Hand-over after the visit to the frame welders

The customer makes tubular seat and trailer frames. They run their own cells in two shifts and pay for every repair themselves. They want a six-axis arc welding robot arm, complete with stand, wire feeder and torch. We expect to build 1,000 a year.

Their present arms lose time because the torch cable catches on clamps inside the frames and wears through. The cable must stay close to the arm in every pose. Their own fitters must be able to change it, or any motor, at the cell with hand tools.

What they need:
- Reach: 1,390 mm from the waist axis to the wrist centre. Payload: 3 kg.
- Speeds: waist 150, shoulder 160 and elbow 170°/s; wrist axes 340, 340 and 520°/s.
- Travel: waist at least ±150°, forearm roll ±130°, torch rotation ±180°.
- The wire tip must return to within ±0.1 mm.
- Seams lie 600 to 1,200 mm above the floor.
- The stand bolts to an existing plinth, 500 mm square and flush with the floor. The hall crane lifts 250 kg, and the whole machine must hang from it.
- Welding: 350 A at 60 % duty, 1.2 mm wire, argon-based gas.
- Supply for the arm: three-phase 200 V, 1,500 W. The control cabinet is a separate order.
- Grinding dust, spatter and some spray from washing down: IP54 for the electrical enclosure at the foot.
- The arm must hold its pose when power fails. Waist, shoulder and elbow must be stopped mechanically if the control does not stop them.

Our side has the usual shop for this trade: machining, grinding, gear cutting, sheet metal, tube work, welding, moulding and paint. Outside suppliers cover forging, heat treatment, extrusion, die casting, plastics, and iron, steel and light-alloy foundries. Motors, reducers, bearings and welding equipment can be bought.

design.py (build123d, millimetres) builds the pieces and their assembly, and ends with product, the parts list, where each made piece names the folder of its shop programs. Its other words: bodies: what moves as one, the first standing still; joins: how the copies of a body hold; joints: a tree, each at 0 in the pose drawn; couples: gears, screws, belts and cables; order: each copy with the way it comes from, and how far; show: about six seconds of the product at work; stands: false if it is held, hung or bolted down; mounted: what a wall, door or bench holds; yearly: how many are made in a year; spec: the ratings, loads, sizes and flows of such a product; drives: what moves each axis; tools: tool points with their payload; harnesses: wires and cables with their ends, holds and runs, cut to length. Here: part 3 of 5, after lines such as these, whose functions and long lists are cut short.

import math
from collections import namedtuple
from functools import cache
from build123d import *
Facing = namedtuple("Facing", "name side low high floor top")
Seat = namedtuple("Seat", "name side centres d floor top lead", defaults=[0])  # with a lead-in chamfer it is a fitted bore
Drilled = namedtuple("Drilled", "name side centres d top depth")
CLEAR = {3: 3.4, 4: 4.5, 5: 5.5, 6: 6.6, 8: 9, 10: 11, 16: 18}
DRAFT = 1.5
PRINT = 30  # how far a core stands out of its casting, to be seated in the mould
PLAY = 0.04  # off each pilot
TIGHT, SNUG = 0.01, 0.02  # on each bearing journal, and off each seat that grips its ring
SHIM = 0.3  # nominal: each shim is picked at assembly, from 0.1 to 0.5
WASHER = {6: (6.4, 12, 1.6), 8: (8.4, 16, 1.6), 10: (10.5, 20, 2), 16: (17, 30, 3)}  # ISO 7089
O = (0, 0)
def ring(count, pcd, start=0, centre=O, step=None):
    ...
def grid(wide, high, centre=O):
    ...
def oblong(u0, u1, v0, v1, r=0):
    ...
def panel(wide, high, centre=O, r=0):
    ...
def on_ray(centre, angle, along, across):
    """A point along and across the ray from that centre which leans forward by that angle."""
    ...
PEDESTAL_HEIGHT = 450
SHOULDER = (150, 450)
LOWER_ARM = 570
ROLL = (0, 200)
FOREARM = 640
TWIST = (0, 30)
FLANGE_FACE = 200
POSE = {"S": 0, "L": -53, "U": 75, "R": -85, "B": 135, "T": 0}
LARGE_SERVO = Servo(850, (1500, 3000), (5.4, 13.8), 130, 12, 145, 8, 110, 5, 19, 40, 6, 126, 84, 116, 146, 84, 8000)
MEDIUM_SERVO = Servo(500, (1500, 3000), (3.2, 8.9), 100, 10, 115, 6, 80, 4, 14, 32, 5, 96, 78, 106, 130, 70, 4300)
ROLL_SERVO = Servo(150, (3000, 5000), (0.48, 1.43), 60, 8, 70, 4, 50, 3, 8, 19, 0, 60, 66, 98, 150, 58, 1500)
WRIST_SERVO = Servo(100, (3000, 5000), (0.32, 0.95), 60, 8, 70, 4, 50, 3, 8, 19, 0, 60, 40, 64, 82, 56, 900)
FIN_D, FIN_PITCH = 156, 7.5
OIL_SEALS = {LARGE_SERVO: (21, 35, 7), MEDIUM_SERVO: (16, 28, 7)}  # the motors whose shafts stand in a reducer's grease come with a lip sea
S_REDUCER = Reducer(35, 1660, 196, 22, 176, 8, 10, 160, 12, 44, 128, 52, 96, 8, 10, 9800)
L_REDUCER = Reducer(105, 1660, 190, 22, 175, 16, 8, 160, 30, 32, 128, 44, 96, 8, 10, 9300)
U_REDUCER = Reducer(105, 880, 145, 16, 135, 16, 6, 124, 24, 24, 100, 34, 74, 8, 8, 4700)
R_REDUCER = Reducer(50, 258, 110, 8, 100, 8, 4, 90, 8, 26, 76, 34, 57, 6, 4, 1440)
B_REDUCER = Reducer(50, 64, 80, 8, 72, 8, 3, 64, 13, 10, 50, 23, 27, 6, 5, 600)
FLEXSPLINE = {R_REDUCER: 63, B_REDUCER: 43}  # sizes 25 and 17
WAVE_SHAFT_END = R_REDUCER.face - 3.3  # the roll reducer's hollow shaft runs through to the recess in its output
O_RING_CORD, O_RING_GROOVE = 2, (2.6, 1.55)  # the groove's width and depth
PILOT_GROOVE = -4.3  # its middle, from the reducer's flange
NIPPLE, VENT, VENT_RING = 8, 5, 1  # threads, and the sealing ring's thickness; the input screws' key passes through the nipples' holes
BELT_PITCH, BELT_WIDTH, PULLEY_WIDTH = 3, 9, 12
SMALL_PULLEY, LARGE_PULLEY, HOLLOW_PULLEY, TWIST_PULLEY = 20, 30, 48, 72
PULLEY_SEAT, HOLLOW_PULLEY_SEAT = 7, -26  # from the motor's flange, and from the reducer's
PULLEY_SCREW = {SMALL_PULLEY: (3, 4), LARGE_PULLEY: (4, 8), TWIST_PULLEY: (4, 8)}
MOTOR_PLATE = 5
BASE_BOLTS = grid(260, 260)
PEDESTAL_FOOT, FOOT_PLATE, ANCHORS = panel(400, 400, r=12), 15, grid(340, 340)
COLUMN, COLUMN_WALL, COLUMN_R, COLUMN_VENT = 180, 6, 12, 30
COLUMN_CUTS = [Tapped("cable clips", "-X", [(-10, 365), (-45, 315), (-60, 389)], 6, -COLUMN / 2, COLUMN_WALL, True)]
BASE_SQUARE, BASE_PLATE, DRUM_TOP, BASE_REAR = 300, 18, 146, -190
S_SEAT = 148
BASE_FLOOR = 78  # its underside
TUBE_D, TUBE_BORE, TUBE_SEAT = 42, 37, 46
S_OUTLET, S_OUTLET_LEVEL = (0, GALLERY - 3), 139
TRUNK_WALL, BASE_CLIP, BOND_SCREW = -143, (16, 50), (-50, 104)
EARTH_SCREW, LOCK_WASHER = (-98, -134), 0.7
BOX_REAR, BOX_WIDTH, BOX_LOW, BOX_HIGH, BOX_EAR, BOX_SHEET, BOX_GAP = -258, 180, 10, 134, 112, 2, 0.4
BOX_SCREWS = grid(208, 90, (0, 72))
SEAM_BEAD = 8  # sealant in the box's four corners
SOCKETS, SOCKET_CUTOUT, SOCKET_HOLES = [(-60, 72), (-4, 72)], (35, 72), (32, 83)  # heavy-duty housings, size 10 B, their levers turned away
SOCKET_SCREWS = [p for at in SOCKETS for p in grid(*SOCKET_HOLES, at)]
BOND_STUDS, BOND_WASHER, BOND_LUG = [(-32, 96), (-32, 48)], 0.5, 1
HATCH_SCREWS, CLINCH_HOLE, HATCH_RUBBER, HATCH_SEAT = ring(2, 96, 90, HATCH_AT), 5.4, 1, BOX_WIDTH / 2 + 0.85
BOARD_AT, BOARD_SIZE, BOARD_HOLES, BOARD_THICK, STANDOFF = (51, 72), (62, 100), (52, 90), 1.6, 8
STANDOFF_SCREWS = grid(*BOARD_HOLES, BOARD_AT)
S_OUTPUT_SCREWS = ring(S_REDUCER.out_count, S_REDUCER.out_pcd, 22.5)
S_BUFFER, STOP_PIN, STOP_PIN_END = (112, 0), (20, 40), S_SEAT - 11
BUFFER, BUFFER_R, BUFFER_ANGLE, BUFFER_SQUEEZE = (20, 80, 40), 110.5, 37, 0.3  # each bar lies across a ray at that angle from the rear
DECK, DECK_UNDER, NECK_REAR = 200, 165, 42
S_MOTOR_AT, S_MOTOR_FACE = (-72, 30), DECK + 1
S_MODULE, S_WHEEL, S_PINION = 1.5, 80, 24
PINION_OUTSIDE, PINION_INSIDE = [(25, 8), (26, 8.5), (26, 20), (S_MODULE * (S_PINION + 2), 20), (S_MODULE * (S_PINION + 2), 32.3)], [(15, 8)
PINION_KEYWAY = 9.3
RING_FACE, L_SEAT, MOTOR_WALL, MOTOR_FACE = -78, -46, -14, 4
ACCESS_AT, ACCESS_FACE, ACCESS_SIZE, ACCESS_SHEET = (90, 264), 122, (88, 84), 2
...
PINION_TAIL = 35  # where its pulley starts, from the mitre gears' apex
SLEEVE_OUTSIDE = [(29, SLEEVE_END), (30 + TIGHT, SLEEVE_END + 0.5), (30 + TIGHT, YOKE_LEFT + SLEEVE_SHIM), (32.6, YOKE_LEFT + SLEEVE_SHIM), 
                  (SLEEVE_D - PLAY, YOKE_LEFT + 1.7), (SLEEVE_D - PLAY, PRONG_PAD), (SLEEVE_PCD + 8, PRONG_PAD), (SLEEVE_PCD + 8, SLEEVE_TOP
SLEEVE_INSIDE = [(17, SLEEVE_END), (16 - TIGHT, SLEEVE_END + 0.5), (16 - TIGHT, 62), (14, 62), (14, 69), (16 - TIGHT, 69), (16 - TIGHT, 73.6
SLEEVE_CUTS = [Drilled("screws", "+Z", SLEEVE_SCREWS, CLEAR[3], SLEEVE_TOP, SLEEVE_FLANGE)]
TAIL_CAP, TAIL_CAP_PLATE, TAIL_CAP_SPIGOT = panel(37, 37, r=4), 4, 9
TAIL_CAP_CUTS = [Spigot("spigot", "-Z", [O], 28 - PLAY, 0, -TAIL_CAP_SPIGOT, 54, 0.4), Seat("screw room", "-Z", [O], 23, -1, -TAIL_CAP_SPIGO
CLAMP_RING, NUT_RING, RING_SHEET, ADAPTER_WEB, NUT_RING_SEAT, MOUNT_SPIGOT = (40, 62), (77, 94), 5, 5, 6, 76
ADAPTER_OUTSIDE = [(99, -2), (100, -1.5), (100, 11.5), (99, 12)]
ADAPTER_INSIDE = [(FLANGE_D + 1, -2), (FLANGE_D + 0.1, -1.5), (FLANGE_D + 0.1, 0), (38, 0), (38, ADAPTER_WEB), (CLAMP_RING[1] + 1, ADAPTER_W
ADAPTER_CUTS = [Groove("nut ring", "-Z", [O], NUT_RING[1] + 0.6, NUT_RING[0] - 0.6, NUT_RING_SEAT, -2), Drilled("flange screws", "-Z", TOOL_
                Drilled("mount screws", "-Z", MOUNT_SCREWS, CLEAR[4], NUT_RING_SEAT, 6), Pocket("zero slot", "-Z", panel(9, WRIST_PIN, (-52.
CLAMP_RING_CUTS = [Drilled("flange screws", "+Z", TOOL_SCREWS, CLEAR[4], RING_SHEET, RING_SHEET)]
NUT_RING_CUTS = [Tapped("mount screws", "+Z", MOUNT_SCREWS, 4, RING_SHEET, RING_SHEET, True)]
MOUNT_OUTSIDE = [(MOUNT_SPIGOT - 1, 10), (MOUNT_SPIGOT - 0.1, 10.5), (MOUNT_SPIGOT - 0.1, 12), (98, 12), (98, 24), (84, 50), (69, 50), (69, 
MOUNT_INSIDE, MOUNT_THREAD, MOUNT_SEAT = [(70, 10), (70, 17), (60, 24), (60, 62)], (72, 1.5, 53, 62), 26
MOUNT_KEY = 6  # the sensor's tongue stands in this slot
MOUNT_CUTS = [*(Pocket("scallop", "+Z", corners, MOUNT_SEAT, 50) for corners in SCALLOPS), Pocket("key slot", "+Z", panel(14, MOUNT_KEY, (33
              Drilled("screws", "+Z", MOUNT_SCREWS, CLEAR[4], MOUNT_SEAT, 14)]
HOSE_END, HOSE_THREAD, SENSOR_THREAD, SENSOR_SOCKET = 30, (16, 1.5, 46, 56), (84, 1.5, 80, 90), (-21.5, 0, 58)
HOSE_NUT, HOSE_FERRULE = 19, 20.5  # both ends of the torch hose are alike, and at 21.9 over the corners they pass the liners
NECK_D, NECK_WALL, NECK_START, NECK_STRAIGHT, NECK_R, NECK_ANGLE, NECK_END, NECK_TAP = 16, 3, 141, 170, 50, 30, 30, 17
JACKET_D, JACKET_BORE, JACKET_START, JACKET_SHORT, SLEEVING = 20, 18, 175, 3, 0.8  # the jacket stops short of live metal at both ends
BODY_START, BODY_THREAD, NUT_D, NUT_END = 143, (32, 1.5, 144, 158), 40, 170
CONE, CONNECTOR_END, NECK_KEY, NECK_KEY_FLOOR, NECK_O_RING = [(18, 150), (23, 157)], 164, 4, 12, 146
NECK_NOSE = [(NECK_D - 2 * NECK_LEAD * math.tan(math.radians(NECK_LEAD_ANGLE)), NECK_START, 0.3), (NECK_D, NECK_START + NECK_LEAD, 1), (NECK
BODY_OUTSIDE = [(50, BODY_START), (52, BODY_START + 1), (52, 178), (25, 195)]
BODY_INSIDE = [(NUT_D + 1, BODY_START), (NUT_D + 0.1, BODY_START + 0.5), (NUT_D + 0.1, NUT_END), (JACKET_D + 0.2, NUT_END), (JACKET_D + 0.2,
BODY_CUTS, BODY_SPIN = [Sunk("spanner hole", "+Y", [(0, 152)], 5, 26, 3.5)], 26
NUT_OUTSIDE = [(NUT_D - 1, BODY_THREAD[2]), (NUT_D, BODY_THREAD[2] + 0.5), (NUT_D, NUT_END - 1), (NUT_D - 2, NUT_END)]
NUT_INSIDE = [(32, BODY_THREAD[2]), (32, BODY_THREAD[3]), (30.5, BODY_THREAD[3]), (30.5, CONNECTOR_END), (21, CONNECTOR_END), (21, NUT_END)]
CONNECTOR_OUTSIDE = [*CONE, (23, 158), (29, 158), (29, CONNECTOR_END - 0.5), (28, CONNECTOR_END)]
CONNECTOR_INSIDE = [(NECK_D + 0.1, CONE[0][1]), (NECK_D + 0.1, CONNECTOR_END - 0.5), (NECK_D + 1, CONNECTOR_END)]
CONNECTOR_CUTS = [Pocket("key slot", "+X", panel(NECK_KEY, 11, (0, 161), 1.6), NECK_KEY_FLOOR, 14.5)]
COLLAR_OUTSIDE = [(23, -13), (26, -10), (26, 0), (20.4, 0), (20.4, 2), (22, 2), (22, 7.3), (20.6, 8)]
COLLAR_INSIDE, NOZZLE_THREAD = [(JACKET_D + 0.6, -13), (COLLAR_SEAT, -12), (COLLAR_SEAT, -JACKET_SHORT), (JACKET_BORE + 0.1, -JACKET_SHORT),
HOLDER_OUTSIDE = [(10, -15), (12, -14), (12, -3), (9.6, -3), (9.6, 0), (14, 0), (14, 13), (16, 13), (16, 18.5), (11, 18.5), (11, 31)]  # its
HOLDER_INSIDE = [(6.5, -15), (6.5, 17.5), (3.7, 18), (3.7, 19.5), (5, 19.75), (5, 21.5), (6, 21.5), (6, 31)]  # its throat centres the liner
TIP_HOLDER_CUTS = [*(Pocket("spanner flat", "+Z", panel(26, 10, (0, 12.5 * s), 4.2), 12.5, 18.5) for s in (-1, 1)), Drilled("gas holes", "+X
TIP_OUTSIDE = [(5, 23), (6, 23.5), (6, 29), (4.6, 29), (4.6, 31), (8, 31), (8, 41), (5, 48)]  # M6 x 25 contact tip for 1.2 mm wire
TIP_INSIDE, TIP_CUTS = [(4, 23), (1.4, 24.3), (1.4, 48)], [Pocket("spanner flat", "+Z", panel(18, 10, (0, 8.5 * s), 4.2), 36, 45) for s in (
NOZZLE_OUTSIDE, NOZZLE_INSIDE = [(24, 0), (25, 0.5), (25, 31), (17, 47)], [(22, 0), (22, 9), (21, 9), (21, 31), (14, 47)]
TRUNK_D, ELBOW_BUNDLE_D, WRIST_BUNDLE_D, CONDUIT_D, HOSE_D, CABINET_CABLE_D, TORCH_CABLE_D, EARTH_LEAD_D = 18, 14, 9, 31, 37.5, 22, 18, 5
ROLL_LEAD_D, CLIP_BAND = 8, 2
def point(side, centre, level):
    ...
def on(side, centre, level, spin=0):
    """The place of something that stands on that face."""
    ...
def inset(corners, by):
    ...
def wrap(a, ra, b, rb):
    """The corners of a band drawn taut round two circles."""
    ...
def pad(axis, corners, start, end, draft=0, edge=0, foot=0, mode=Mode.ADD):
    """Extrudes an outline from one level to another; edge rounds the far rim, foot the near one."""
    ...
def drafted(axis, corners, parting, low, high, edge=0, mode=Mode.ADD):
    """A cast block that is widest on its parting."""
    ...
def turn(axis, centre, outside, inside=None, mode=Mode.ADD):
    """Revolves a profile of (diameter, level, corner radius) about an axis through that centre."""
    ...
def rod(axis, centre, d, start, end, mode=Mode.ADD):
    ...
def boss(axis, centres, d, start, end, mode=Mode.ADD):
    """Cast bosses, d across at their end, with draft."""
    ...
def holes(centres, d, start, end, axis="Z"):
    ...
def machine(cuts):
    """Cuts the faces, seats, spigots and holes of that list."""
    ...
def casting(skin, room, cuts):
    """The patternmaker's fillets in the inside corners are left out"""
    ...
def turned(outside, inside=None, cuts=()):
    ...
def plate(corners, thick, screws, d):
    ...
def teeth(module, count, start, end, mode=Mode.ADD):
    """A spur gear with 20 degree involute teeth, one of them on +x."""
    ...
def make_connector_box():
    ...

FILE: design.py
def make_root_liner():
    return turned(ROOT_LINER_OUTSIDE, ROOT_LINER_INSIDE)


# Fork

@cache
def fork_skin():
    with BuildPart() as skin:
        drafted("Y", [(163, 59), (200, 53, 60), (290, 1, 80), (345, -17), (345, -22), (163, -22)], 0, -RIBS[1], RIBS[1])  # ribs beside the torch cable
        pad("Z", oblong(150, 360, -RIBS[0] - 2.2, RIBS[0] + 2.2), 62, -24, DRAFT, mode=Mode.SUBTRACT)
        turn("X", O, [(85, SHAFT_END - 2), (86, 150), (95, 150), (96, 153), (152.6, 153, 2), (153, ROOT_PARTING), (152.6, 165, 4), (120, ROOT_FACE)])
        drafted("Y", [(162, -72, 4), (195, -104.5, 36), (357.5, -104.5, 10), (357.5, -14.3, 8), (162, -14.3, 4)], 0, -PRONG_INSIDE - 2, PRONG_INSIDE + 2)  # motor box
        drafted("Y", panel(26, 11.5, FORK_BRIDGE, 5.5), 0, -PRONG_INSIDE - 2, PRONG_INSIDE + 2)  # bridge under the torch cable
        for s in (-1, 1):
            pad("Y", PRONG, s * PRONG_PARTING, s * PRONG_INSIDE, DRAFT, edge=4)
            pad("Y", PRONG, s * PRONG_PARTING, s * (PRONG_RIM + 2), DRAFT)
            for at in COVER_SCREWS:
                turn("Y", at, [(11.3, s * (PRONG_INSIDE - 1)), (11.7, s * PRONG_PARTING), (11, s * (PRONG_RIM + 2))])
            boss("Y", ROOF_SCREWS[s], ROOF_BOSS, s * (RIBS[1] - 2), s * (PRONG_INSIDE + 1))
        turn("Y", WRIST, [(93, -PRONG_INSIDE - 2), (91, B_SEAT + 10, 3)])
        add(belt_trays(), mode=Mode.SUBTRACT)
    return skin.part


@cache
def belt_trays():
    """One in each prong"""
    with BuildPart() as room:
        for s, motor in ((-1, B_MOTOR_AT), (1, T_MOTOR_AT)):
            pad("Y", inset(PRONG, 4.5), s * (PRONG_RIM + 4), s * PRONG_FLOOR, DRAFT, edge=2)
            boss("Y", COVER_SCREWS, 11, s * PRONG_INSIDE, s * (PRONG_RIM + 5), Mode.SUBTRACT)
            pad("Y", panel(48.5, 100, motor), s * PRONG_INSIDE, s * (PRONG_PAD + 2), DRAFT, mode=Mode.SUBTRACT)
        boss("Y", [WRIST], 67, PRONG_INSIDE, PRONG_PAD + 2, Mode.SUBTRACT)
    return room.part


@cache
def motor_room():
    """The inside of the motor box, with a window through each prong"""
    with BuildPart() as room:
        drafted("Y", [(172, -70, 7), (199, -99.5, 29), (352.5, -99.5, 5), (352.5, -19.5, 5), (172, -19.5, 4)], 0, -PRONG_PAD + 10, PRONG_PAD - 10)
        for s, screws in ROOF_SCREWS.items():
            boss("Y", screws, ROOF_BOSS, s * PRONG_INSIDE, s * RIBS[1], Mode.SUBTRACT)
        drafted("Y", oblong(206, 350, PRONG_DROP - 34, PRONG_DROP + 34, 6), 0, -PRONG_RIM - PRINT, PRONG_RIM + PRINT)
    return room.part


@cache
def fork_room():
    with BuildPart() as room:
        add(motor_room())
        boss("Y", [WRIST], SLEEVE_D - 6, PRONG_INSIDE - 2, PRONG_RIM)
        boss("Y", [WRIST], B_REDUCER.pilot - 6, B_SEAT + 12, -PRONG_RIM)
        boss("X", [O], LINER_MOUTH - 12, SHAFT_END - 4, ROOT_FACE + 0.5)
    return room.part


def make_fork():
    return casting(fork_skin(), fork_room(), [FORK_DRAINS, *FORK_CUTS, FORK_SEATS])


def cover_cuts(s):
    inside, outside = ("-Y", "+Y")[::s]
    return [Facing("joint face", inside, (170, -110), (695, 55), s * PRONG_RIM, s * (PRONG_RIM - 2)), Seat("screw notches", outside, COVER_SCREWS, 9, s * COVER_SEAT, s * COVER_TOP),
            Drilled("screws", inside, COVER_SCREWS, CLEAR[4], s * PRONG_RIM, COVER_SEAT - PRONG_RIM)]


@cache
def cover_skin(s):
    with BuildPart() as skin:
        pad("Y", PRONG, s * (PRONG_RIM - 2), s * COVER_TOP, 3, edge=7)
        boss("Y", COVER_SCREWS, 11.5, s * (PRONG_RIM - 2), s * COVER_SEAT)
    return skin.part


@cache
def cover_room(s):
    with BuildPart() as room:
        pad("Y", inset(PRONG, 4), s * (PRONG_RIM - 3), s * (COVER_TOP - 4), 3, edge=3)
        boss("Y", COVER_SCREWS, 16, s * COVER_TOP, s * (PRONG_RIM - 4), Mode.SUBTRACT)
    return room.part


def make_left_prong_cover():
    return casting(cover_skin(1), cover_room(1), cover_cuts(1))


def make_right_prong_cover():
    return casting(cover_skin(-1), cover_room(-1), cover_cuts(-1))


# Wrist

@cache
def yoke_skin():
    right, left = CHEEKS
    with BuildPart() as skin:
        turn("X", TWIST, [(98, NOSE_REAR, 5), (106, 160, 60), (107, YOKE_FRONT - 2), (106.8, YOKE_FRONT + 2)])
        turn("X", T_SHAFT, [(37, -10), (37, 119, 20), (52, 148, 12), (53, YOKE_FRONT - 2), (52.8, YOKE_FRONT + 2)])
        pad("Y", [(-52, -38, 37), (22, -38, 37), (60, 6, 60), (142, 9, 5), (142, 52, 5), (60, 52, 80), (-26, 34, 37)], right - 3, -34, DRAFT, edge=3, foot=3)  # right cheek
        turn("Y", O, [(77.6, YOKE_RIGHT - 2), (78, right), (77.3, -33, 3), (54, B_SCREW_SEAT + 5, 6)])
        pad("Y", [(-10, -10, 4), (138, 0, 4), (138, 56, 4), (44, 54, 30), (-10, 28, 4)], left + 2.5, 23, DRAFT, edge=3, foot=2.5)  # left cheek
        turn("Y", O, [(74, 24, 6), (80, left, 30), (72, YOKE_LEFT + 2, 6)])
        drafted("Y", oblong(YOKE_TAIL - 3, 10, -20.3, 20.3, 4.5), left, 20, 59, 3.5)
        pad("Y", oblong(42, 71, 36, KEEPER_LEVEL + 3, 3), left + 2, 25, DRAFT, edge=2, foot=2)  # posts for the keeper
        pad("Y", oblong(28, 44, 36, KEEPER_LEVEL + 3, 3), right - 2, -35, DRAFT, edge=2, foot=2)
        boss("Y", [B_ZERO], 11, left - 1, YOKE_LEFT + 2)
        pad("Y", panel(23, 29, (154, 2), 4.5), 50, 68, DRAFT)
    return skin.part


@cache
def shaft_room():
    """The twist shaft's tube and the bevel room across it."""
    with BuildPart() as room:
        turn("X", T_SHAFT, [(20, YOKE_TAIL - 20), (20, YOKE_FRONT + 18)], [(0, YOKE_TAIL - 26), (0, YOKE_FRONT + 18)])
        turn("Y", O, [(BEVEL_ROOM - 6, 12), (BEVEL_ROOM - 4.5, T_SHAFT[0]), (BEVEL_ROOM - 7, YOKE_LEFT + PRINT)])
    return room.part


@cache
def yoke_room():
    with BuildPart() as room:
        turn("X", TWIST, [(44, 120), (45.4, 147), (59.5, 149), (60, 159), (82, 159), (83.2, YOKE_FRONT + 4)])
        boss("Y", [O], BEVEL_ROOM - 5, 0, B_SCREW_SEAT + 2)
        add(shaft_room())
    return room.part


def make_yoke():
    return casting(yoke_skin(), yoke_room(), [*YOKE_CUTS, YOKE_INLET])


def nose_outline():
    return wrap(TWIST, NOSE_CAP_R, T_SHAFT, NOSE_LOBE_R)


def make_nose_cap():
    with BuildPart() as piece:
        pad("X", nose_outline(), YOKE_FRONT - 3, NOSE_CAP_FRONT)
        machine(NOSE_CAP_CUTS)
    return piece.part


def make_tail_cap():
    with BuildPart() as piece:
        pad("Z", TAIL_CAP, -TAIL_CAP_SPIGOT, TAIL_CAP_PLATE)
        machine(TAIL_CAP_CUTS)
    return piece.part


def make_cable_keeper():
    return plate(KEEPER, KEEPER_SHEET, KEEPER_SCREWS, CLEAR[4])


def make_hollow_flange():
    with BuildPart() as piece:
        turn("Z", O, [(min(d, T_WHEEL - 6), z) for d, z in FLANGE_OUTSIDE])
        teeth(T_MODULE, T_WHEEL, *T_TEETH)
        turn("Z", O, FLANGE_INSIDE, mode=Mode.SUBTRACT)
        machine(FLANGE_CUTS)
    return piece.part


def make_twist_shaft():
    with BuildPart() as piece:
        turn("Z", O, T_SHAFT_OUTSIDE[:-2])
        teeth(T_MODULE, T_PINION, T_TEETH[0] - 1, T_TEETH[1] + 1)
        machine(T_SHAFT_CUTS)
    return piece.part


def make_bearing_sleeve():
    return turned(SLEEVE_OUTSIDE, SLEEVE_INSIDE, SLEEVE_CUTS)


# Torch

def make_insulating_adapter():
    return turned(ADAPTER_OUTSIDE, ADAPTER_INSIDE, ADAPTER_CUTS)


def flat_ring(bore, outside, cuts):
    return turned([(outside, 0), (outside, RING_SHEET)], [(bore, 0), (bore, RING_SHEET)], cuts)


def make_clamp_ring():
    return flat_ring(*CLAMP_RING, CLAMP_RING_CUTS)


def make_nut_ring():
    return flat_ring(*NUT_RING, NUT_RING_CUTS)


def make_sensor_mount():
    return turned(MOUNT_OUTSIDE, MOUNT_INSIDE, MOUNT_CUTS)


def make_torch_body():
    return turned(BODY_OUTSIDE, BODY_INSIDE, BODY_CUTS)


def make_neck_connector():
    return turned(CONNECTOR_OUTSIDE, CONNECTOR_INSIDE, CONNECTOR_CUTS)


def make_neck_nut():
    return turned(NUT_OUTSIDE, NUT_INSIDE)


def neck_end(beyond=NECK_END):
    return Pos(-NECK_R, 0, NECK_START + NECK_STRAIGHT) * Rot(0, -NECK_ANGLE, 0) * Pos(NECK_R, 0, beyond)


def along_neck(outside, bore, start, beyond=0):
    with BuildPart() as piece:
        with BuildLine():
            straight = Line((0, 0, start), (0, 0, NECK_START + NECK_STRAIGHT))
            bend = TangentArc(straight @ 1, neck_end(0).position, tangent=(0, 0, 1))
            Line(bend @ 1, neck_end(NECK_END + beyond).position)
        with BuildSketch(Plane.XY.offset(start)):
            Circle(outside / 2)
            Circle(bore / 2, mode=Mode.SUBTRACT)
        sweep()
    return piece.part


def straight_tube(outside, bore, start, beyond=0):
    """A tube of the neck before it is bent."""
    end = NECK_START + NECK_STRAIGHT + NECK_R * math.radians(NECK_ANGLE) + NECK_END + beyond
    return [(outside, start), (outside, end)], [(bore, start), (bore, end)]


def make_torch_neck():
    bore, nose_end = NECK_D - 2 * NECK_WALL, NECK_NOSE[-1][1]
    tube = along_neck(NECK_D, bore, nose_end)
    with BuildPart() as piece:
        add(tube)
        turn("Z", O, NECK_NOSE, [(bore, NECK_START), (bore, nose_end)])
        add(Solid.make_cylinder(6, NECK_TAP + 1, Plane(neck_end(NECK_END - NECK_TAP))), mode=Mode.SUBTRACT)  # M12 for the tip holder
    return piece.part


def make_neck_jacket():
    return along_neck(JACKET_D, JACKET_BORE, JACKET_START, -JACKET_SHORT)


def make_nozzle_collar():
    return turned(COLLAR_OUTSIDE, COLLAR_INSIDE)


def make_tip_holder():
    return turned(HOLDER_OUTSIDE, HOLDER_INSIDE, TIP_HOLDER_CUTS)


def make_contact_tip():
    return turned(TIP_OUTSIDE, TIP_INSIDE, TIP_CUTS)


def make_gas_nozzle():
    return turned(NOZZLE_OUTSIDE, NOZZLE_INSIDE)


# Bought parts

HEAD = {3: (5.5, 2.5), 4: (7, 3), 5: (8.5, 4), 6: (10, 5), 8: (13, 6), 10: (16, 8), 16: (24, 14)}  # ISO 4762: head and key


def hexagon(flats):
    return ring(6, flats / math.cos(math.pi / 6))


@cache
def make_screw(d, length):
    head, key = HEAD[d]
    with BuildPart() as piece:
        turn("Z", O, [(0.78 * d, -length), (d, 0.12 * d - length), (d, 0), (head, 0), (head, 0.9 * d), (head - 0.2 * d, d)])
        pad("Z", hexagon(key), 0.45 * d, d, mode=Mode.SUBTRACT)
    return piece.part


def make_set_screw(d, length):
    with BuildPart() as piece:
        turn("Z", O, [(0.7 * d, -length), (d, 0.15 * d - length), (d, 0)])
        pad("Z", hexagon(d / 2), -d / 2, 0, mode=Mode.SUBTRACT)
    return piece.part


def make_nut(d, flats, high):
    return plate(hexagon(flats), high, [O], d)


@cache
def make_ring(bore, outside, wide):
    return turned([(outside, 0), (outside, wide)], [(bore, 0), (bore, wide)])


def make_outer_ring(bore, outside, wide):
    race = bore + (outside - bore) / 3 + 0.1
    return turned([(outside - 0.6, 0), (outside, 0.3), (outside, wide - 0.3), (outside - 0.6, wide)], [(race, 0), (race, wide / 2 - 1), (race + 2, wide / 2), (race, wide / 2 + 1), (race, wide)])


def make_inner_ring(bore, outside, wide):
    race = bore + (outside - bore) / 3
    return turned([(race, 0), (race, wide / 2 - 1), (race + 2, wide / 2), (race, wide / 2 + 1), (race, wide)], [(bore, 0), (bore, wide)])


def make_shaft_seal(bore, outside, wide):
    return turned([(outside + 0.3, 0), (outside + 0.3, wide)], [(outside - 3, 0), (outside - 3, wide - 2), (bore + 4, wide - 2), (bore + 4, 1), (bore + 1, 1), (bore - 1.6, 2), (bore - 1.6, 2.5), (bore + 1.5, wide)])


def make_o_ring(bore):
    with BuildPart() as piece:
        Torus((bore + O_RING_CORD) / 2, O_RING_CORD / 2)
    return piece.part


def o_ring_groove(bore, face):
    wide, deep = O_RING_GROOVE
    turn("Z", O, [(bore + 2 * wide, face - deep), (bore + 2 * wide, face)], [(bore, face - deep), (bore, face)], Mode.SUBTRACT)


def servo_shell(s, start, end):
    if s.body < s.square:
        rod("Z", O, s.body, start, end)
    else:
        pad("Z", panel(s.body, s.body), start, end)
        holes(grid(s.body - 4, s.body - 4), 19, start, end)
    if s is LARGE_SERVO:
        fin = Solid.make_box((FIN_D - s.body) / 2 + 2, 4, end - start, Plane((s.body / 2 - 2, -2, start)))
        add([Rot(0, 0, 90 * side + FIN_PITCH * k) * fin for side in range(4) for k in range(-4, 5)])


def servo_sockets(s):
    """The side that the sockets face, and centre and level of the power socket's mouth and the encoder socket's."""
    if s is WRIST_SERVO:
        return "-Z", ((0, 10), -s.encoder - 3), ((0, -10), -s.encoder - 3)
    return "-Y", ((0, 14 - s.brake), -(FIN_D if s is LARGE_SERVO else s.body) / 2 - 2), ((0, 14 - s.encoder), -s.cap / 2 - 5)


def make_servo_stator(s):
    with BuildPart() as piece:
        pad("Z", panel(s.square, s.square, r=0.11 * s.square), -s.flange, 0)
        turn("Z", O, [(s.pilot - PLAY, 0), (s.pilot - PLAY, s.spigot - 0.5), (s.pilot - 1, s.spigot)])
        servo_shell(s, -s.stator, -s.flange)
        holes(ring(4, s.pcd, 45), CLEAR[s.screw], -s.flange, 0)
        holes([O], s.shaft + 2.1, -s.stator, s.spigot)
        holes([O], 0.55 * s.body + 1, 6 - s.stator, -s.flange)
        if s.key:
            o_ring_groove(s.pilot + 5, 0)
        if s in OIL_SEALS:
            _, outside, wide = OIL_SEALS[s]
            holes([O], outside, s.spigot - wide, s.spigot)
    return piece.part


def end_screw(s):
    return 6 if s is LARGE_SERVO else 5


def make_servo_rotor(s):
    shoulder = s.spigot + 4
    with BuildPart() as piece:
        turn("Z", O, [(s.shaft + 2, 8 - s.encoder), (s.shaft + 2, shoulder), (s.shaft, shoulder), (s.shaft, s.reach - 0.5), (s.shaft - 1, s.reach)])
        rod("Z", O, 0.55 * s.body, 6.1 - s.stator, -s.flange - 0.1)
        if s.key:
            pad("X", oblong(-s.key / 2, s.key / 2, shoulder + 2, s.reach - 2, 0.49 * s.key), 0, s.shaft / 2 + 0.4 * s.key)
            holes([O], end_screw(s), s.reach - 15, s.reach)
        else:
            shaft_flat(shoulder, s.reach)
    return piece.part


def shaft_flat(start, end):
    pad("Z", oblong(3.5, 5, -4, 4), start, end, mode=Mode.SUBTRACT)


def make_servo_brake(s):
    side, (at, mouth), _ = servo_sockets(s)
    with BuildPart() as piece:
        servo_shell(s, -s.brake, -s.stator)
        if side == "-Y":
            pad("Y", panel(22, 22, at, 3), -20, mouth)
        holes([O], s.shaft + 2.1, -s.brake, -s.stator)
    return piece.part


def make_servo_encoder(s):
    side, power, (at, mouth) = servo_sockets(s)
    with BuildPart() as piece:
        if s.body < s.square:
            turn("Z", O, [(s.cap - 4, -s.encoder, 4), (s.cap, -s.brake)])
        else:
            pad("Z", panel(s.cap, s.cap, r=27), -s.brake, -s.encoder, edge=3)
        for centre in (at, power[0]) if side == "-Z" else (at,):
            pad(side[1], panel(18, 16, centre, 2), mouth + 14, mouth)
        holes([O], s.shaft + 2.1, 7 - s.encoder, -s.brake)
    return piece.part

def make_cycloid_case(r):
    bore, wide = r.out + 0.1, r.out + 14
    with BuildPart() as piece:
        turn("Z", O, [(r.pilot - 2, -r.back), (r.pilot - PLAY, 1 - r.back), (r.pilot - PLAY, 0), (r.od, 0), (r.od, r.flange), (r.pilot - 2, r.flange), (r.pilot - 2, r.nose)],
             [(bore, -r.back), (bore, 5 - r.back), (wide, 11 - r.back), (wide, r.nose - 14), (bore, r.nose - 8), (bore, r.nose - 6), (wide, r.nose - 6), (wide, r.nose)])
        holes(ring(r.count, r.pcd, 180 / r.count), CLEAR[r.screw], 0, r.flange)
        sides = (PILOT_GROOVE - O_RING_GROOVE[0] / 2, PILOT_GROOVE + O_RING_GROOVE[0] / 2)
        turn("Z", O, [(r.pilot, z) for z in sides], [(r.pilot - 2 * O_RING_GROOVE[1], z) for z in sides], Mode.SUBTRACT)
    return piece.part


def make_cycloid_output(r):
    d, wide = r.out - PLAY, r.out + 13.86
    with BuildPart() as piece:
        turn("Z", O, [(d, 1 - r.back), (d, 5 - r.back), (wide, 11 - r.back), (wide, r.nose - 14), (d, r.nose - 8), (d, r.face - 0.5), (d - 1, r.face)])
        holes(ring(r.out_count, r.out_pcd, 22.5), r.out_screw, r.face - 2 * r.out_screw, r.face)
        holes(ring(1, r.out_pcd), r.out_screw - TIGHT, r.face - r.out_screw, r.face)
        holes([O], TUBE_D + 2 if r is S_REDUCER else 14, -r.back, r.face)
        holes([O], 56.1 if r is S_REDUCER else 32.1, -r.back, 30.1 if r is S_REDUCER else 0.1)
        holes([O], 64.1 if r is S_REDUCER else 38.1, -8.1, 0.1)
        o_ring_groove(r.out_pcd - 24, r.face)
    return piece.part


def make_cycloid_input(r, s):
    """The input gear's hub: keyed, and drawn against the motor shaft's end by a screw."""
    end = s.reach - r.back - 2 - (MOTOR_FACE - MOTOR_WALL)
    with BuildPart() as piece:
        turn("Z", O, [(32, end - 22), (32, -8), (38, -8), (38, 0)], [(s.shaft + 0.02, end - 22), (s.shaft + 0.02, end), (CLEAR[end_screw(s)], end), (CLEAR[end_screw(s)], 0)])
        pad("Z", oblong(0, s.shaft / 2 + 0.4 * s.key + 0.3, -s.key / 2, s.key / 2), end - 22, end, mode=Mode.SUBTRACT)
    return piece.part


def make_centre_gear():
    with BuildPart() as piece:
        turn("Z", O, [(56, -22), (56, -8), (64, -8), (64, 0), (56, 0), (56, 30)])
        teeth(S_MODULE, S_WHEEL, -32, -22)
        holes([O], TUBE_D + 2, -32, 30)
    return piece.part


def make_waist_pinion():
    with BuildPart() as piece:
        turn("Z", O, PINION_OUTSIDE[:3])
        teeth(S_MODULE, S_PINION, PINION_OUTSIDE[3][1], PINION_OUTSIDE[4][1])
        turn("Z", O, PINION_INSIDE, mode=Mode.SUBTRACT)
        pad("Z", oblong(0, PINION_KEYWAY, -MEDIUM_SERVO.key / 2, MEDIUM_SERVO.key / 2), 0, 40, mode=Mode.SUBTRACT)
    return piece.part


def wave_shaft(r):
    return 38 if r is R_REDUCER else 12


def make_wave_case(r):
    """Circular spline, outer bearing ring and input cover."""
    bore, shaft = r.out + 0.1, wave_shaft(r) + 0.1
    with BuildPart() as piece:
        turn("Z", O, [(r.od, -r.flange), (r.od, 0), (r.pilot - PLAY, 0), (r.pilot - PLAY, r.nose - 0.5), (r.pilot - 1, r.nose)])
        rod("Z", O, shaft + 12, -r.back, 0)
        turn("Z", O, [(shaft, -r.back), (shaft, -4), (bore, -4), (bore, r.nose - 6), (bore + 4, r.nose - 4), (bore, r.nose - 2), (bore, r.nose)], mode=Mode.SUBTRACT)
        holes(ring(r.count, r.pcd, 22.5), CLEAR[r.screw], -r.flange, 0)
    return piece.part


def cup_floor(r):
    return r.face - 2 * r.out_screw - 1


def make_wave_output(r):
    """Flexspline, inner bearing ring and tapped output face."""
    d, cup = r.out - PLAY, FLEXSPLINE[r]
    with BuildPart() as piece:
        turn("Z", O, [(cup, -3), (cup, r.nose - 7), (d, r.nose - 7), (d, r.nose - 6), (d + 4, r.nose - 4), (d, r.nose - 2), (d, r.face - 0.5), (d - 1, r.face)])
        holes([O], cup - 1.9, -3, cup_floor(r))
        holes(ring(r.out_count, r.out_pcd), r.out_screw, r.face - 2 * r.out_screw, r.face)
        if r is R_REDUCER:
            holes([O], wave_shaft(r) + 0.1, 0, r.face)
            holes([O], 46, WAVE_SHAFT_END, r.face)
    return piece.part


def make_wave_generator(r):
    shaft = wave_shaft(r)
    with BuildPart() as piece:
        turn("Z", O, [(shaft, -15), (shaft, -3.9), (FLEXSPLINE[r] - 2, -3.9), (FLEXSPLINE[r] - 2, 4), (shaft, 4), (shaft, cup_floor(r) - 0.1)])
        if r is R_REDUCER:
            rod("Z", O, shaft + 0.04, HOLLOW_PULLEY_SEAT, HOLLOW_PULLEY_SEAT + PULLEY_WIDTH)
            rod("Z", O, shaft, 0, WAVE_SHAFT_END)
            holes([O], 30.5, HOLLOW_PULLEY_SEAT, r.face)
        else:
            rod("Z", O, 8, -27, -15)
            shaft_flat(-27, -15)
    return piece.part


def pulley_d(count):
    return count * BELT_PITCH / math.pi - 0.76


@cache
def make_pulley(count, bore=8):
    d, cheek = pulley_d(count), (PULLEY_WIDTH - BELT_WIDTH) / 2 - 0.5
    with BuildPart() as piece:
        turn("Z", O, [(d + 4, 0), (d + 4, cheek), (d, cheek), (d, PULLEY_WIDTH - cheek), (d + 4, PULLEY_WIDTH - cheek), (d + 4, PULLEY_WIDTH)], [(bore, 0), (bore, PULLEY_WIDTH)])
        holes(ring(count, d - 0.5, 180 / count), 1.8, cheek, PULLEY_WIDTH - cheek)
        if count in PULLEY_SCREW:
            holes([(0, PULLEY_WIDTH / 2)], PULLEY_SCREW[count][0], 0, d, "X")
    return piece.part


def hub_keyway(hand, start, end):
    pad("Z", oblong(0, hand * (KEY_FLOOR + T_KEY[2] + 0.2), -T_KEY[2] / 2, T_KEY[2] / 2), start, end, mode=Mode.SUBTRACT)


def make_twist_pulley():
    d, wide = pulley_d(TWIST_PULLEY), PULLEY_WIDTH
    with BuildPart() as piece:
        turn("Z", O, [(18, 0), (18, 2), (d - 7, 2), (d - 7, 0), (d, 0), (d, wide), (d - 7, wide), (d - 7, wide - 2), (18, wide - 2), (18, wide)], [(8, 0), (8, wide)])
        holes(ring(TWIST_PULLEY, d - 0.5, 180 / TWIST_PULLEY), 1.8, 0, wide)
        holes([(0, wide / 2)], PULLEY_SCREW[TWIST_PULLEY][0], 0, d, "X")
        hub_keyway(-1, 0, wide)
    return piece.part


def make_belt(a, small, b, large):
    ra, rb = pulley_d(small) / 2, pulley_d(large) / 2
    with BuildPart() as piece:
        pad("Z", wrap(a, ra + 1.2, b, rb + 1.2), -BELT_WIDTH / 2, BELT_WIDTH / 2)
        pad("Z", wrap(a, ra, b, rb), -BELT_WIDTH / 2, BELT_WIDTH / 2, mode=Mode.SUBTRACT)
    return piece.part


def mitre_teeth():
    """A mitre gear's rim and teeth, the apex at the origin."""
    heel, toe, s = T_MODULE * T_BEVEL / 2, 0.73, math.sqrt(0.5)
    flank = [(-1.6, 0.88), (-0.6, 0.86), (0, 0.74), (0.5, 0.56), (1, 0.32)]  # height above the pitch cone, half thickness
    section = [Vector(heel + h * s, hand * w, heel - h * s) for hand in (1, -1) for h, w in flank[::hand]]
    tooth = Solid.make_loft([Wire.make_polygon([p * k for p in section]) for k in (0.995, toe)], True)
    root = (2 * (heel - 1.25 * s), heel + 1.25 * s)
    turn("Z", O, [(root[0] * toe - 1.6, 8), (root[0] * toe - 0.2, root[1] * toe - 0.12), root, (root[0] - 1.4, root[1] + 0.7)])
    add([Rot(0, 0, 360 * k / T_BEVEL) * tooth for k in range(T_BEVEL)])


def make_bevel_wheel():
    with BuildPart() as piece:
        mitre_teeth()
        turn("Z", O, [(17, 12), (17, 21), (15, 22 - SHIM)])
        holes([O], 8, 0, 22)
        hub_keyway(1, 0, 22)
    return piece.part


def make_bevel_pinion():
    with BuildPart() as piece:
        mitre_teeth()
        turn("Z", O, [(10, 12), (10, 17 - SHIM), (8 + TIGHT / 2, 17 - SHIM), (8 + TIGHT / 2, PINION_TAIL - 1), (8, PINION_TAIL), (8, PINION_TAIL + PULLEY_WIDTH)])
        shaft_flat(PINION_TAIL, PINION_TAIL + PULLEY_WIDTH)
        pad("X", panel(T_KEY[2], T_KEY[1], (0, PINION_TAIL + PULLEY_WIDTH / 2), 0.95), -KEY_FLOOR, -5, mode=Mode.SUBTRACT)
    return piece.part


def make_key():
    with BuildPart() as piece:
        pad("X", T_SHAFT_CUTS[0].corners, KEY_FLOOR, KEY_FLOOR + T_KEY[2])
    return piece.part


def make_dowel(d, length):
    return turned([(0.8 * d, 0), (d, 0.1 * d), (d, length - 0.1 * d), (0.8 * d, length)])


def make_room_cap():
    wide = ROOM_CAP[1]
    return turned([(BEVEL_ROOM - 0.6, 0), (BEVEL_ROOM + 0.3, 0.8), (BEVEL_ROOM + 0.3, wide)], [(0, 0), (0, 1.5), (BEVEL_ROOM - 3, 1.5), (BEVEL_ROOM - 3, wide)])


def make_stop_pin():
    d, length = STOP_PIN
    return turned([(d - 1, 0), (d, 0.5), (d, length - 2), (d - 1, length)])


def make_waist_buffer():
    with BuildPart() as piece:
        pad("Z", panel(*BUFFER[:2], r=2), 0, BUFFER[2])
    return piece.part


@cache
def make_seam_bead(s):
    """Sealant along an upper corner of the box, and in the bend reliefs at both its ends."""
    y, z = BOX_WIDTH / 2 - 1.25, BOX_HIGH - 1.25
    with BuildPart() as piece:
        pad("X", [(s * y, z), (s * (y - SEAM_BEAD), z), (s * y, z - SEAM_BEAD)], BOX_REAR + 1.25, BASE_REAR)
        pad("X", oblong(s * (y - 1), s * (y + 5), z - SEAM_BEAD / 2, z), BASE_REAR - 3, BASE_REAR)
        add(make_connector_box(), mode=Mode.SUBTRACT)
    return piece.part


def make_stop_pad():
    with BuildPart() as piece:
        pad("Z", panel(*STOP_PAD[:2], r=2), 0, STOP_PAD[2], edge=1)
    return piece.part


def make_clinch_nut():
    return turned([(CLINCH_HOLE, -0.9), (CLINCH_HOLE, 0), (7.9, 0), (7.9, 2)], [(4, -0.9), (4, 2)])


def make_stud():
    return turned([(4, 0), (4, 9.5), (3.1, 10)])


def make_gland():
    with BuildPart() as piece:
        turn("Z", O, [(16, -8), (16, 0), (15.2, 0), (15.2, 5.5), (21.2, 5.5), (21.2, 19), (15.2, 25)])
        pad("Z", hexagon(19), 0, 3.5)
        holes([O], ROLL_LEAD_D, -8, 25)
    return piece.part


def make_grease_nipple():
    with BuildPart() as piece:
        turn("Z", O, [(NIPPLE, -8), (NIPPLE, 3), (4.5, 5), (4.5, 7), (6.5, 8.5, 1), (4.5, 11)], [(1.5, -8), (1.5, 11)])
        pad("Z", hexagon(9), 0, 3)
    return piece.part


def clip_eye(d, screw):
    return Pos(d / 2 + CLIP_BAND + screw + 1, 0, d / 2 + CLIP_BAND)


def make_p_clip(d, screw):
    x, _, z = clip_eye(d, screw).position
    with BuildPart() as piece:
        pad("Z", [(-screw, -6, 4), (x, -6), (x, 6), (-screw, 6, 4)], 0, CLIP_BAND)
        rod("Y", (x, z + 0.05), d + 2 * CLIP_BAND, -6, 6)
        holes([(x, z + 0.05)], d, -6, 6, "Y")
        holes([O], CLEAR[screw], 0, CLIP_BAND)
    return piece.part


def make_grommet():
    return turned([(19, -9), (22, -6.5), (22, -6), (20, -6), (20, 0), (25, 0), (25, 2, 1)], [(14, -9), (14, 2)])


def make_entry_grommet():
    thick, wide, high = ENTRY_BLOCK
    with BuildPart() as piece:
        pad("Z", panel(wide + ENTRY_SQUEEZE, thick, r=3.2), 0, high + ENTRY_SQUEEZE)
        holes([(0, high / 2)], ELBOW_BUNDLE_D, -thick, thick, "Y")
    return piece.part


def make_hose_holder():
    centre = (0, HOLDER_HEIGHT)
    with BuildPart() as piece:
        pad("Z", panel(68, 80, r=5), 0, HOLDER_FOOT)
        pad("X", [(-36, 4), (36, 4), (27, 30), (-27, 30)], -14, 14)
        turn("X", centre, [(76, -18, 2), (78, -13), (88, -13, 2), (88, -4, 2), (80, -4), (80, 4), (88, 4, 2), (88, 13, 2), (78, 13), (76, 18, 2)])
        pad("X", panel(112, 20, centre, 5), -11, 11)  # hinge and latch
        holes([centre], HOSE_D, -20, 20, "X")
        holes(ring(2, HOLDER_HOLES), CLEAR[8], 0, HOLDER_FOOT)
    return piece.part


def make_socket():
    with BuildPart() as piece:
        pad("Z", panel(43, 93, r=4), 0, 4)
        pad("Z", panel(41, 73, r=5), 4, 24)
        pad("Z", panel(34, 71, r=2), -10, 0)
        pad("Z", panel(34, 64, r=3), 12, 24, mode=Mode.SUBTRACT)
        holes(grid(*SOCKET_HOLES), CLEAR[4], 0, 4)
        for s in (-1, 1):  # the locking lever: a sprung hook at each end, and a bar along one side
            pad("X", [(s * y, z) for y, z in ((36, 10), (39.2, 10), (39.2, 39), (38.4, 39), (37.4, 36.2), (37.4, 35.55), (38.2, 35.55), (38.2, 14), (36, 14))], -5, 5)
            pad("Y", [(4, 18), (27, 18), (27, 26), (4, 26)], s * 36.6, s * 37.6)
            pad("Y", oblong(2, 5, 18, 26), s * 36.6, s * 39.2)
        pad("Y", oblong(25, 27, 18, 38, 0.8), -37.6, 37.6)
    return piece.part


def make_plug_hood():
    with BuildPart() as piece:
        pad("Z", panel(43, 73, r=6), 24, 66, 3, edge=4)
        pad("Z", panel(34, 64, r=3), 12, 24)
        rod("Z", O, 28, 66, 76)
        rod("Y", (0, 32), 7, -38, 38)  # pegs for the locking lever
    return piece.part


def on_slope(x, rear, front):
    """The height of a line that rises from the feeder's rear to its front."""
    return rear + (front - rear) * (x - FEEDER_REAR) / (FEEDER_FRONT - FEEDER_REAR)


def make_feeder_case():
    with BuildPart() as piece:
        pad("Y", [(FEEDER_REAR, BRACKET_TOP), (FEEDER_FRONT, BRACKET_TOP), (FEEDER_FRONT, 218, 3), (FEEDER_REAR, 196, 3)], FEEDER_RIGHT, FEEDER_LEFT)
        pad("Y", oblong(FEEDER_REAR + 14, FEEDER_FRONT - 8, 152, 230), FEEDER_RIGHT, 18, mode=Mode.SUBTRACT)
        turn("X", ROLL, [(30, FEEDER_FRONT), (30, FEEDER_OUTLET - 11), (HOSE_THREAD[0], FEEDER_OUTLET - 11), (HOSE_THREAD[0], FEEDER_OUTLET)])  # power pin for the torch hose
        turn("X", WIRE_INLET, [(14, FEEDER_REAR - 24), (18, FEEDER_REAR - 22), (18, FEEDER_REAR)], [(9, FEEDER_REAR - 24), (2, FEEDER_REAR)])  # coupling for the conduit from the wire drum
        for x in FEED_ROLLS:
            wire = on_slope(x, WIRE_INLET[1], ROLL[1])
            rod("Y", (x, wire - 15.5), 30, 18, -8)
            rod("Y", (x, wire + 7.5), 14, 18, -8)
        for x in LID_HINGES:
            pad("Y", [(u, on_slope(u, 196, 218) + v) for u, v in grid(22, 3, (x, 1.5))], 8, 18)
            pad("Y", [(u, on_slope(u, 196, 218) + v) for u, v in grid(22, 6, (x, 2))], 18, 28)
        rod("Y", FEEDER_INLET, 32, FEEDER_RIGHT, FEEDER_RIGHT - 6)
        holes(FEEDER_BOLTS, 10, BRACKET_TOP, BRACKET_TOP + 30)
        holes(LID_PINS, 4.1, FEEDER_REAR + 11, FEEDER_FRONT - 5, "X")
    return piece.part


def make_feeder_lid():
    outline = [(FEEDER_REAR + 14, 152), (FEEDER_FRONT - 8, 152), (FEEDER_FRONT - 8, 217), (FEEDER_REAR + 14, 197.5)]
    with BuildPart() as piece:
        pad("Y", outline, FEEDER_RIGHT, 18)
        for at in LID_PINS:  # hinge and catch
            rod("X", at, 4, FEEDER_REAR + 12, FEEDER_FRONT - 6)
        pad("Y", inset(outline, 2), FEEDER_RIGHT + 2, 18, mode=Mode.SUBTRACT)
    return piece.part


def make_sensor_nut():
    return turned([(86, 51, 1), (86, 66, 1)], [(MOUNT_THREAD[0], 51), (MOUNT_THREAD[0], 64), (65, 64), (65, 66)])


def make_sensor_housing():
    spigot, level = MOUNT_INSIDE[-1][0] - PLAY, SENSOR_SOCKET[2]
    with BuildPart() as piece:
        turn("Z", O, [(spigot - 1, level), (spigot, level + 0.5), (spigot, 62), (70, 62), (70, 64), (64.8, 64), (64.8, 66.3), (86, 66.3), (101, 76, 20), (102, 90)],
             [(30, level), (30, 64), (60, 66), (60, 72), (76, 72), (76, 80), (SENSOR_THREAD[0], 80), (SENSOR_THREAD[0], 90)])
        pad("Z", panel(6, MOUNT_KEY - SNUG, (31.5, 0)), 59.5, 62)
    return piece.part


def make_sensor_cap():
    return turned([(SENSOR_THREAD[0], 81), (SENSOR_THREAD[0], 90), (102, 90), (100, 131, 36)], [(76, 81), (76, 100), (56, 100), (56, 126, 10), (26.2, 126), (26.2, 131)])


def make_sensor_holder():
    tail, nose, (wide, deep) = HOSE_THREAD[0], BODY_THREAD[0], O_RING_GROOVE
    with BuildPart() as piece:
        turn("Z", O, [(tail, HOSE_THREAD[2]), (tail, 60), (26, 60), (26, 92), (56, 92, 6), (56, 126, 10), (26, 126), (26, 131.5), (38, 131.5), (38, BODY_START), (nose, BODY_START), (nose, 155.5), (nose - 2, CONE[1][1])],
             [(8, HOSE_THREAD[2]), (8, NECK_START - 1), (NECK_D + 0.1, NECK_START - 1), (NECK_D + 0.1, CONE[0][1] - 1), (CONE[0][0], CONE[0][1] - 1), *CONE])
        holes([O], NECK_D + 2 * deep, NECK_O_RING - wide / 2, NECK_O_RING + wide / 2)
        pad("Z", panel(2.4, NECK_KEY - SNUG, (NECK_KEY_FLOOR + 1.4, 0)), CONE[1][1], CONNECTOR_END - 2)
    return piece.part


def make_hose_nut():
    d, _, start, end = HOSE_THREAD
    with BuildPart() as piece:
        rod("Z", O, HOSE_FERRULE, HOSE_END, start - 4)
        pad("Z", hexagon(HOSE_NUT), start - 4, end)
        turn("Z", O, [(8, HOSE_END), (8, start), (d, start), (d, end)], mode=Mode.SUBTRACT)
    return piece.part


# Places

BASE = Pos(0, 0, PEDESTAL_HEIGHT)
TURRET = BASE * Rot(0, 0, POSE["S"])
LOWER = TURRET * Pos(point("Y", SHOULDER, 0)) * Rot(0, POSE["L"], 0)
UPPER = LOWER * Pos(0, 0, LOWER_ARM) * Rot(0, POSE["U"], 0)
FORK = UPPER * Pos(0, *ROLL) * Rot(POSE["R"], 0, 0)
YOKE = FORK * Pos(FOREARM, 0, 0) * Rot(0, POSE["B"], 0)
HAND = YOKE * on("+X", TWIST, 0, POSE["T"])
TORCH = HAND * Pos(0, 0, FLANGE_FACE)
NOZZLE = TORCH * neck_end()


def meshing(toward, wheel, pinion):
    """How far a pinion that lies that way from its wheel is turned, so that its teeth stand in the wheel's gaps."""
    angle = math.degrees(math.atan2(toward[1], toward[0]))
    return angle + 180 + (angle * wheel + 180) / pinion


S_GEAR = BASE * on("-Z", O, S_SEAT)
S_MOTOR = TURRET * on("-Z", S_MOTOR_AT, S_MOTOR_FACE, 90)
S_ROTOR = TURRET * on("-Z", S_MOTOR_AT, S_MOTOR_FACE, -meshing(S_MOTOR_AT, S_WHEEL, S_PINION))
L_GEAR, L_MOTOR = TURRET * on("-Y", SHOULDER, L_SEAT), TURRET * on("-Y", SHOULDER, MOTOR_FACE, -90)
U_GEAR, U_MOTOR = UPPER * on("-Y", O, U_SEAT), UPPER * on("-Y", O, MOTOR_FACE, 90)
R_GEAR, R_MOTOR = UPPER * on("+X", ROLL, R_SEAT), UPPER * on("+X", R_MOTOR_AT, ELBOW_REAR - MOTOR_PLATE)
B_GEAR, B_MOTOR = FORK * on("+Y", WRIST, B_SEAT), FORK * on("-Y", B_MOTOR_AT, -PRONG_PAD)
T_MOTOR = FORK * on("+Y", T_MOTOR_AT, PRONG_PAD)
T_SPIN = meshing((T_SHAFT[0] - TWIST[0], T_SHAFT[1] - TWIST[1]), T_WHEEL, T_PINION)
T_SHAFT_AT = YOKE * on("+X", T_SHAFT, 0, T_SPIN)
T_INPUT = YOKE * on("+Y", O, T_SHAFT[0], 180 + T_SPIN + 180 / T_BEVEL)
SLEEVE = FORK * on("+Y", WRIST, 0)
TAIL = YOKE * on("-X", T_SHAFT, YOKE_TAIL)
NOSE_RING = UPPER * on("+X", ROLL, ELBOW_NOSE)
BOARD = BASE * on("+X", BOARD_AT, BOX_REAR + BOX_SHEET + STANDOFF)
BELT_LEVEL = PRONG_PAD + PULLEY_SEAT + PULLEY_WIDTH / 2
SMALL_PULLEYS = [place * Pos(0, 0, PULLEY_SEAT) for place in (B_MOTOR, T_MOTOR)]
LARGE_PULLEYS = [R_MOTOR * Pos(0, 0, PULLEY_SEAT), B_GEAR * Pos(0, 0, -27)]
T_PULLEY = T_INPUT * Pos(0, 0, PINION_TAIL)
KEYS = [T_SHAFT_AT, T_PULLEY * Rot(0, 0, 180) * Pos(0, 0, PULLEY_WIDTH / 2 - T_KEY[0])]
PULLEY_SCREWS = {size: [place * on("+X", (0, PULLEY_WIDTH / 2), 3.5 + PULLEY_SCREW[count][1]) for place in places]
                 for size, count, places in (("Small", SMALL_PULLEY, SMALL_PULLEYS), ("Large", LARGE_PULLEY, [*LARGE_PULLEYS, T_PULLEY]))}
TRUNK_CLIPS = [BASE * on("-X", BASE_CLIP, TRUNK_WALL, 90), TURRET * on("+Z", DECK_CLIP, DECK_CLIP_LEVEL)]
CONDUIT_CLIPS = [TURRET * on("+Z", HOSE_CLIP, HOSE_CLIP_LEVEL, 35), *(LOWER * on("-Y", at, ARM_CLIP_LEVEL) for at in ARM_CLIPS)]
ELBOW_CLIPS = [UPPER * on("-Y", JUNCTION_CLIP, JUNCTION_CLIP_LEVEL, -ENTRY_ANGLE)]
WRIST_CLIPS = [FORK * on("+Z", SHAFT_CLIP, CHANNEL_FLOOR, 147), UPPER * on("-Y", LOOP_CLIP, LOOP_CLIP_LEVEL)]
ENTRY_GROMMET = UPPER * on("-Y", on_ray(ENTRY, ENTRY_ANGLE, ENTRY_DEPTH, 0), JUNCTION_FACE + ENTRY_BLOCK[2], -ENTRY_ANGLE)
HOSE_ENDS = [TORCH, UPPER * on("-X", ROLL, FEEDER_OUTLET + HOSE_THREAD[2])]
*COLUMN_CLIPS, EARTH_CLIP = [Pos(0, 0, FOOT_PLATE) * on("-X", at, -COLUMN / 2, angle) for at, angle in zip(COLUMN_CUTS[0].centres, (135, 135, 90))]
HOSE_HOLDERS = [*(LOWER * on("-Y", at, HOLDER_FACE, 90) for at in HOLDERS), UPPER * on("-Y", REAR_HOLDER, BRACKET_WING, 180)]
SOCKET_PLACES = [BASE * on("-X", at, BOX_REAR, spin) for at, spin in zip(SOCKETS, (180, 0))]
BOX_CORNERS = [BASE, BASE * Pos(0, 0, BOX_LOW + BOX_HIGH) * Rot(180, 0, 0)]
BONDS = [*(BASE * on("+X", at, BOX_REAR + BOX_SHEET) for at in BOND_STUDS), BASE * on("-X", BOND_SCREW, TRUNK_WALL)]
GLAND = UPPER * on("-X", R_LEAD_WAY, ELBOW_REAR)
STOP_PADS = [frame * Pos(point("Y", stop.centre, 0)) * Rot(0, angle, 0) * Pos(hand * STOP_PAD[2], level + PAD_MIDDLE, stop.r) * Rot(0, 0, hand * DRAFT) * on(side, (-PAD_MIDDLE, 0), 0)
             for frame, stop, level in ((TURRET, L_STOP, L_PAD_LEVEL), (UPPER, U_STOP, U_PAD_LEVEL)) for angle, side, hand in zip(stop.hits, ("+X", "-X"), (-1, 1))]
NIPPLES = [TURRET * on("+Z", S_GREASE[0], DECK - 1), LOWER * on("-Y", O, L_OUTPUT - HUB_WEB), LOWER * on("-Y", ELBOW, U_OUTPUT - HUB_WEB), YOKE * on("-X", T_GREASE, NOSE_REAR)]
VENTS = [UPPER * on("+Y", U_VENT[0], MOTOR_FACE), YOKE * on("-Y", T_VENT, T_VENT_LEVEL)]
OUTLETS = [BASE * on("+Y", S_OUTLET, S_OUTLET_LEVEL), TURRET * on("+Z", L_OUTLET, L_OUTLET_LEVEL + 2), UPPER * on("+Z", LOOP_PLUG, LOOP_PLUG_LEVEL + 3.5)]
SQUEEZED = Pos(0, 0, -O_RING_GROOVE[1] / 2)  # an O-ring's middle under its face

BEARINGS = {"Roll bearing": ROLL_BEARING, "Flange front bearing": (60, 78, 10), "Flange rear bearing": (50, 65, 7), "Yoke bearing": (30, 42, 7),
            "Shaft front bearing": (12, 24, 6), "Shaft tail bearing": (8, 28, 9), "Pinion bearing": (8, 16, 5)}

# Cap screws: their body, the frame and side that they stand on, their centres, the level under their heads, and their size.
# All are class 10.9. All but the vent and earth screws go in with medium thread locker, and so do the pulleys' set screws.
Screws = namedtuple("Screws", "body frame side centres level d length painted", defaults=[False])
SCREWS = {
    "Base bolt": Screws("base", BASE, "+Z", BASE_BOLTS, BASE_PLATE + 2, 16, 40),
    "Earth screw": Screws("base", BASE, "+Z", [EARTH_SCREW], BASE_PLATE + LOCK_WASHER, 6, 12),
    "Waist output screw": Screws("base", BASE, "-Z", S_OUTPUT_SCREWS, BASE_FLOOR, 10, 35),
    "Box screw": Screws("base", BASE, "-X", BOX_SCREWS, BASE_REAR - BOX_SHEET, 5, 12),
    "Socket screw": Screws("base", BASE, "-X", SOCKET_SCREWS, BOX_REAR - 4, 4, 10),
    "Standoff screw": Screws("base", BASE, "-X", STANDOFF_SCREWS, BOX_REAR, 3, 5),
    "Board screw": Screws("base", BOARD, "+Z", grid(*BOARD_HOLES), BOARD_THICK, 3, 5),
    "Hatch screw": Screws("base", BASE, "+Y", HATCH_SCREWS, HATCH_SEAT + BOX_SHEET, 4, 8),
    "Bond screw": Screws("base", BONDS[2], "+Z", [O], BOND_WASHER + BOND_LUG, 4, 10),

    "Waist case screw": Screws("turret", TURRET, "-Z", S_CASE_SCREWS, S_SEAT - S_REDUCER.flange, 10, 40),
    "Waist motor screw": Screws("turret", TURRET, "+Z", S_MOTOR_SCREWS, S_MOTOR_FACE + MEDIUM_SERVO.flange, 6, 18),
    "Waist pinion screw": Screws("S rotor", S_ROTOR, "+Z", [O], 33.5, 5, 12),
    "Hood screw": Screws("turret", TURRET, "+Z", HOOD_SCREWS, HOOD_SEAT + HOOD_EAR, 6, 20),
    "Access plate screw": Screws("turret", TURRET, "+Y", ACCESS_SCREWS, ACCESS_FACE + ACCESS_SHEET, 5, 10, True),
    "Lug screw": Screws("turret", TURRET, "+Z", TOP_LUG_SCREWS, TOP_LUG, 6, 10),  # they close two holes for extra equipment
    "Shoulder case screw": Screws("turret", TURRET, "-Y", L_CASE_SCREWS, L_SEAT - L_REDUCER.flange, 8, 35, True),
    "Shoulder motor screw": Screws("turret", TURRET, "+Y", L_MOTOR_SCREWS, MOTOR_FACE + LARGE_SERVO.flange, 8, 20),
    "Shoulder input screw": Screws("L rotor", L_GEAR, "+Z", [O], 0, 6, 20),
    "Shoulder output screw": Screws("lower arm", LOWER, "-Y", L_OUTPUT_SCREWS, L_OUTPUT - HUB_WEB - WASHER[10][2], 10, 35, True),
    "Elbow output screw": Screws("lower arm", LOWER, "-Y", U_OUTPUT_SCREWS, U_OUTPUT - HUB_WEB - WASHER[8][2], 8, 30, True),
    "Holder screw": Screws("lower arm", LOWER, "-Y", HOLDER_SCREWS, HOLDER_FACE - HOLDER_FOOT, 8, 25),
    "Elbow case screw": Screws("elbow", UPPER, "-Y", U_CASE_SCREWS, U_SEAT - U_REDUCER.flange, 6, 30, True),
    "Elbow motor screw": Screws("elbow", UPPER, "+Y", U_MOTOR_SCREWS, MOTOR_FACE + MEDIUM_SERVO.flange, 6, 18),
    "Elbow vent screw": Screws("elbow", VENTS[0], "+Z", [O], VENT_RING, VENT, 10),
    "Elbow input screw": Screws("U rotor", U_GEAR, "+Z", [O], 0, 5, 20),
    "Junction cover screw": Screws("elbow", UPPER, "-Y", JUNCTION_SCREWS, JUNCTION_FACE - JUNCTION_SHEET, 4, 10, True),
    "Window cover screw": Screws("elbow", UPPER, "+Y", WINDOW_SCREWS, WINDOW_FACE + JUNCTION_SHEET, 4, 10, True),
    "Retainer screw": Screws("elbow", NOSE_RING, "+Z", RETAINER_SCREWS, 4.5, 5, 16, True),
    "Roll case screw": Screws("elbow", UPPER, "-X", R_CASE_SCREWS, R_SEAT - R_REDUCER.flange, 4, 16),
    "Roll motor screw": Screws("elbow", R_MOTOR, "-Z", ring(4, ROLL_SERVO.pcd, 45), -ROLL_SERVO.flange, 4, 12),
    "Roll plate screw": Screws("elbow", UPPER, "-X", R_PLATE_SCREWS, ELBOW_REAR - MOTOR_PLATE, 4, 12),
    "Rear cap screw": Screws("elbow", UPPER, "-X", ring(4, 125, 70, ROLL), ELBOW_REAR - CAP_FLANGE, 4, 12, True),
    "Bracket screw": Screws("elbow", UPPER, "-X", BRACKET_SCREWS, ELBOW_REAR - BRACKET_SHEET, 8, 20),
    "Feeder bolt": Screws("elbow", UPPER, "-Z", FEEDER_BOLTS, BRACKET_TOP - BRACKET_SHEET - 2, 10, 35),
    "Rear holder screw": Screws("elbow", HOSE_HOLDERS[2], "+Z", ring(2, HOLDER_HOLES), HOLDER_FOOT, 8, 25),
    "Roll output screw": Screws("fork", FORK, "+X", R_OUTPUT_SCREWS, SHAFT_RING, R_REDUCER.out_screw, 16),
    "Fork screw": Screws("fork", FORK, "+X", FORK_SCREWS, ROOT_FACE + CONE_WASHER_OUTSIDE[-1][1], 6, 55, True),
    "Bend case screw": Screws("fork", FORK, "-Y", B_CASE_SCREWS, B_SEAT - B_REDUCER.flange, 3, 16),
    "Bend motor screw": Screws("fork", B_MOTOR, "-Z", ring(4, WRIST_SERVO.pcd, 45), -WRIST_SERVO.flange, 4, 12),
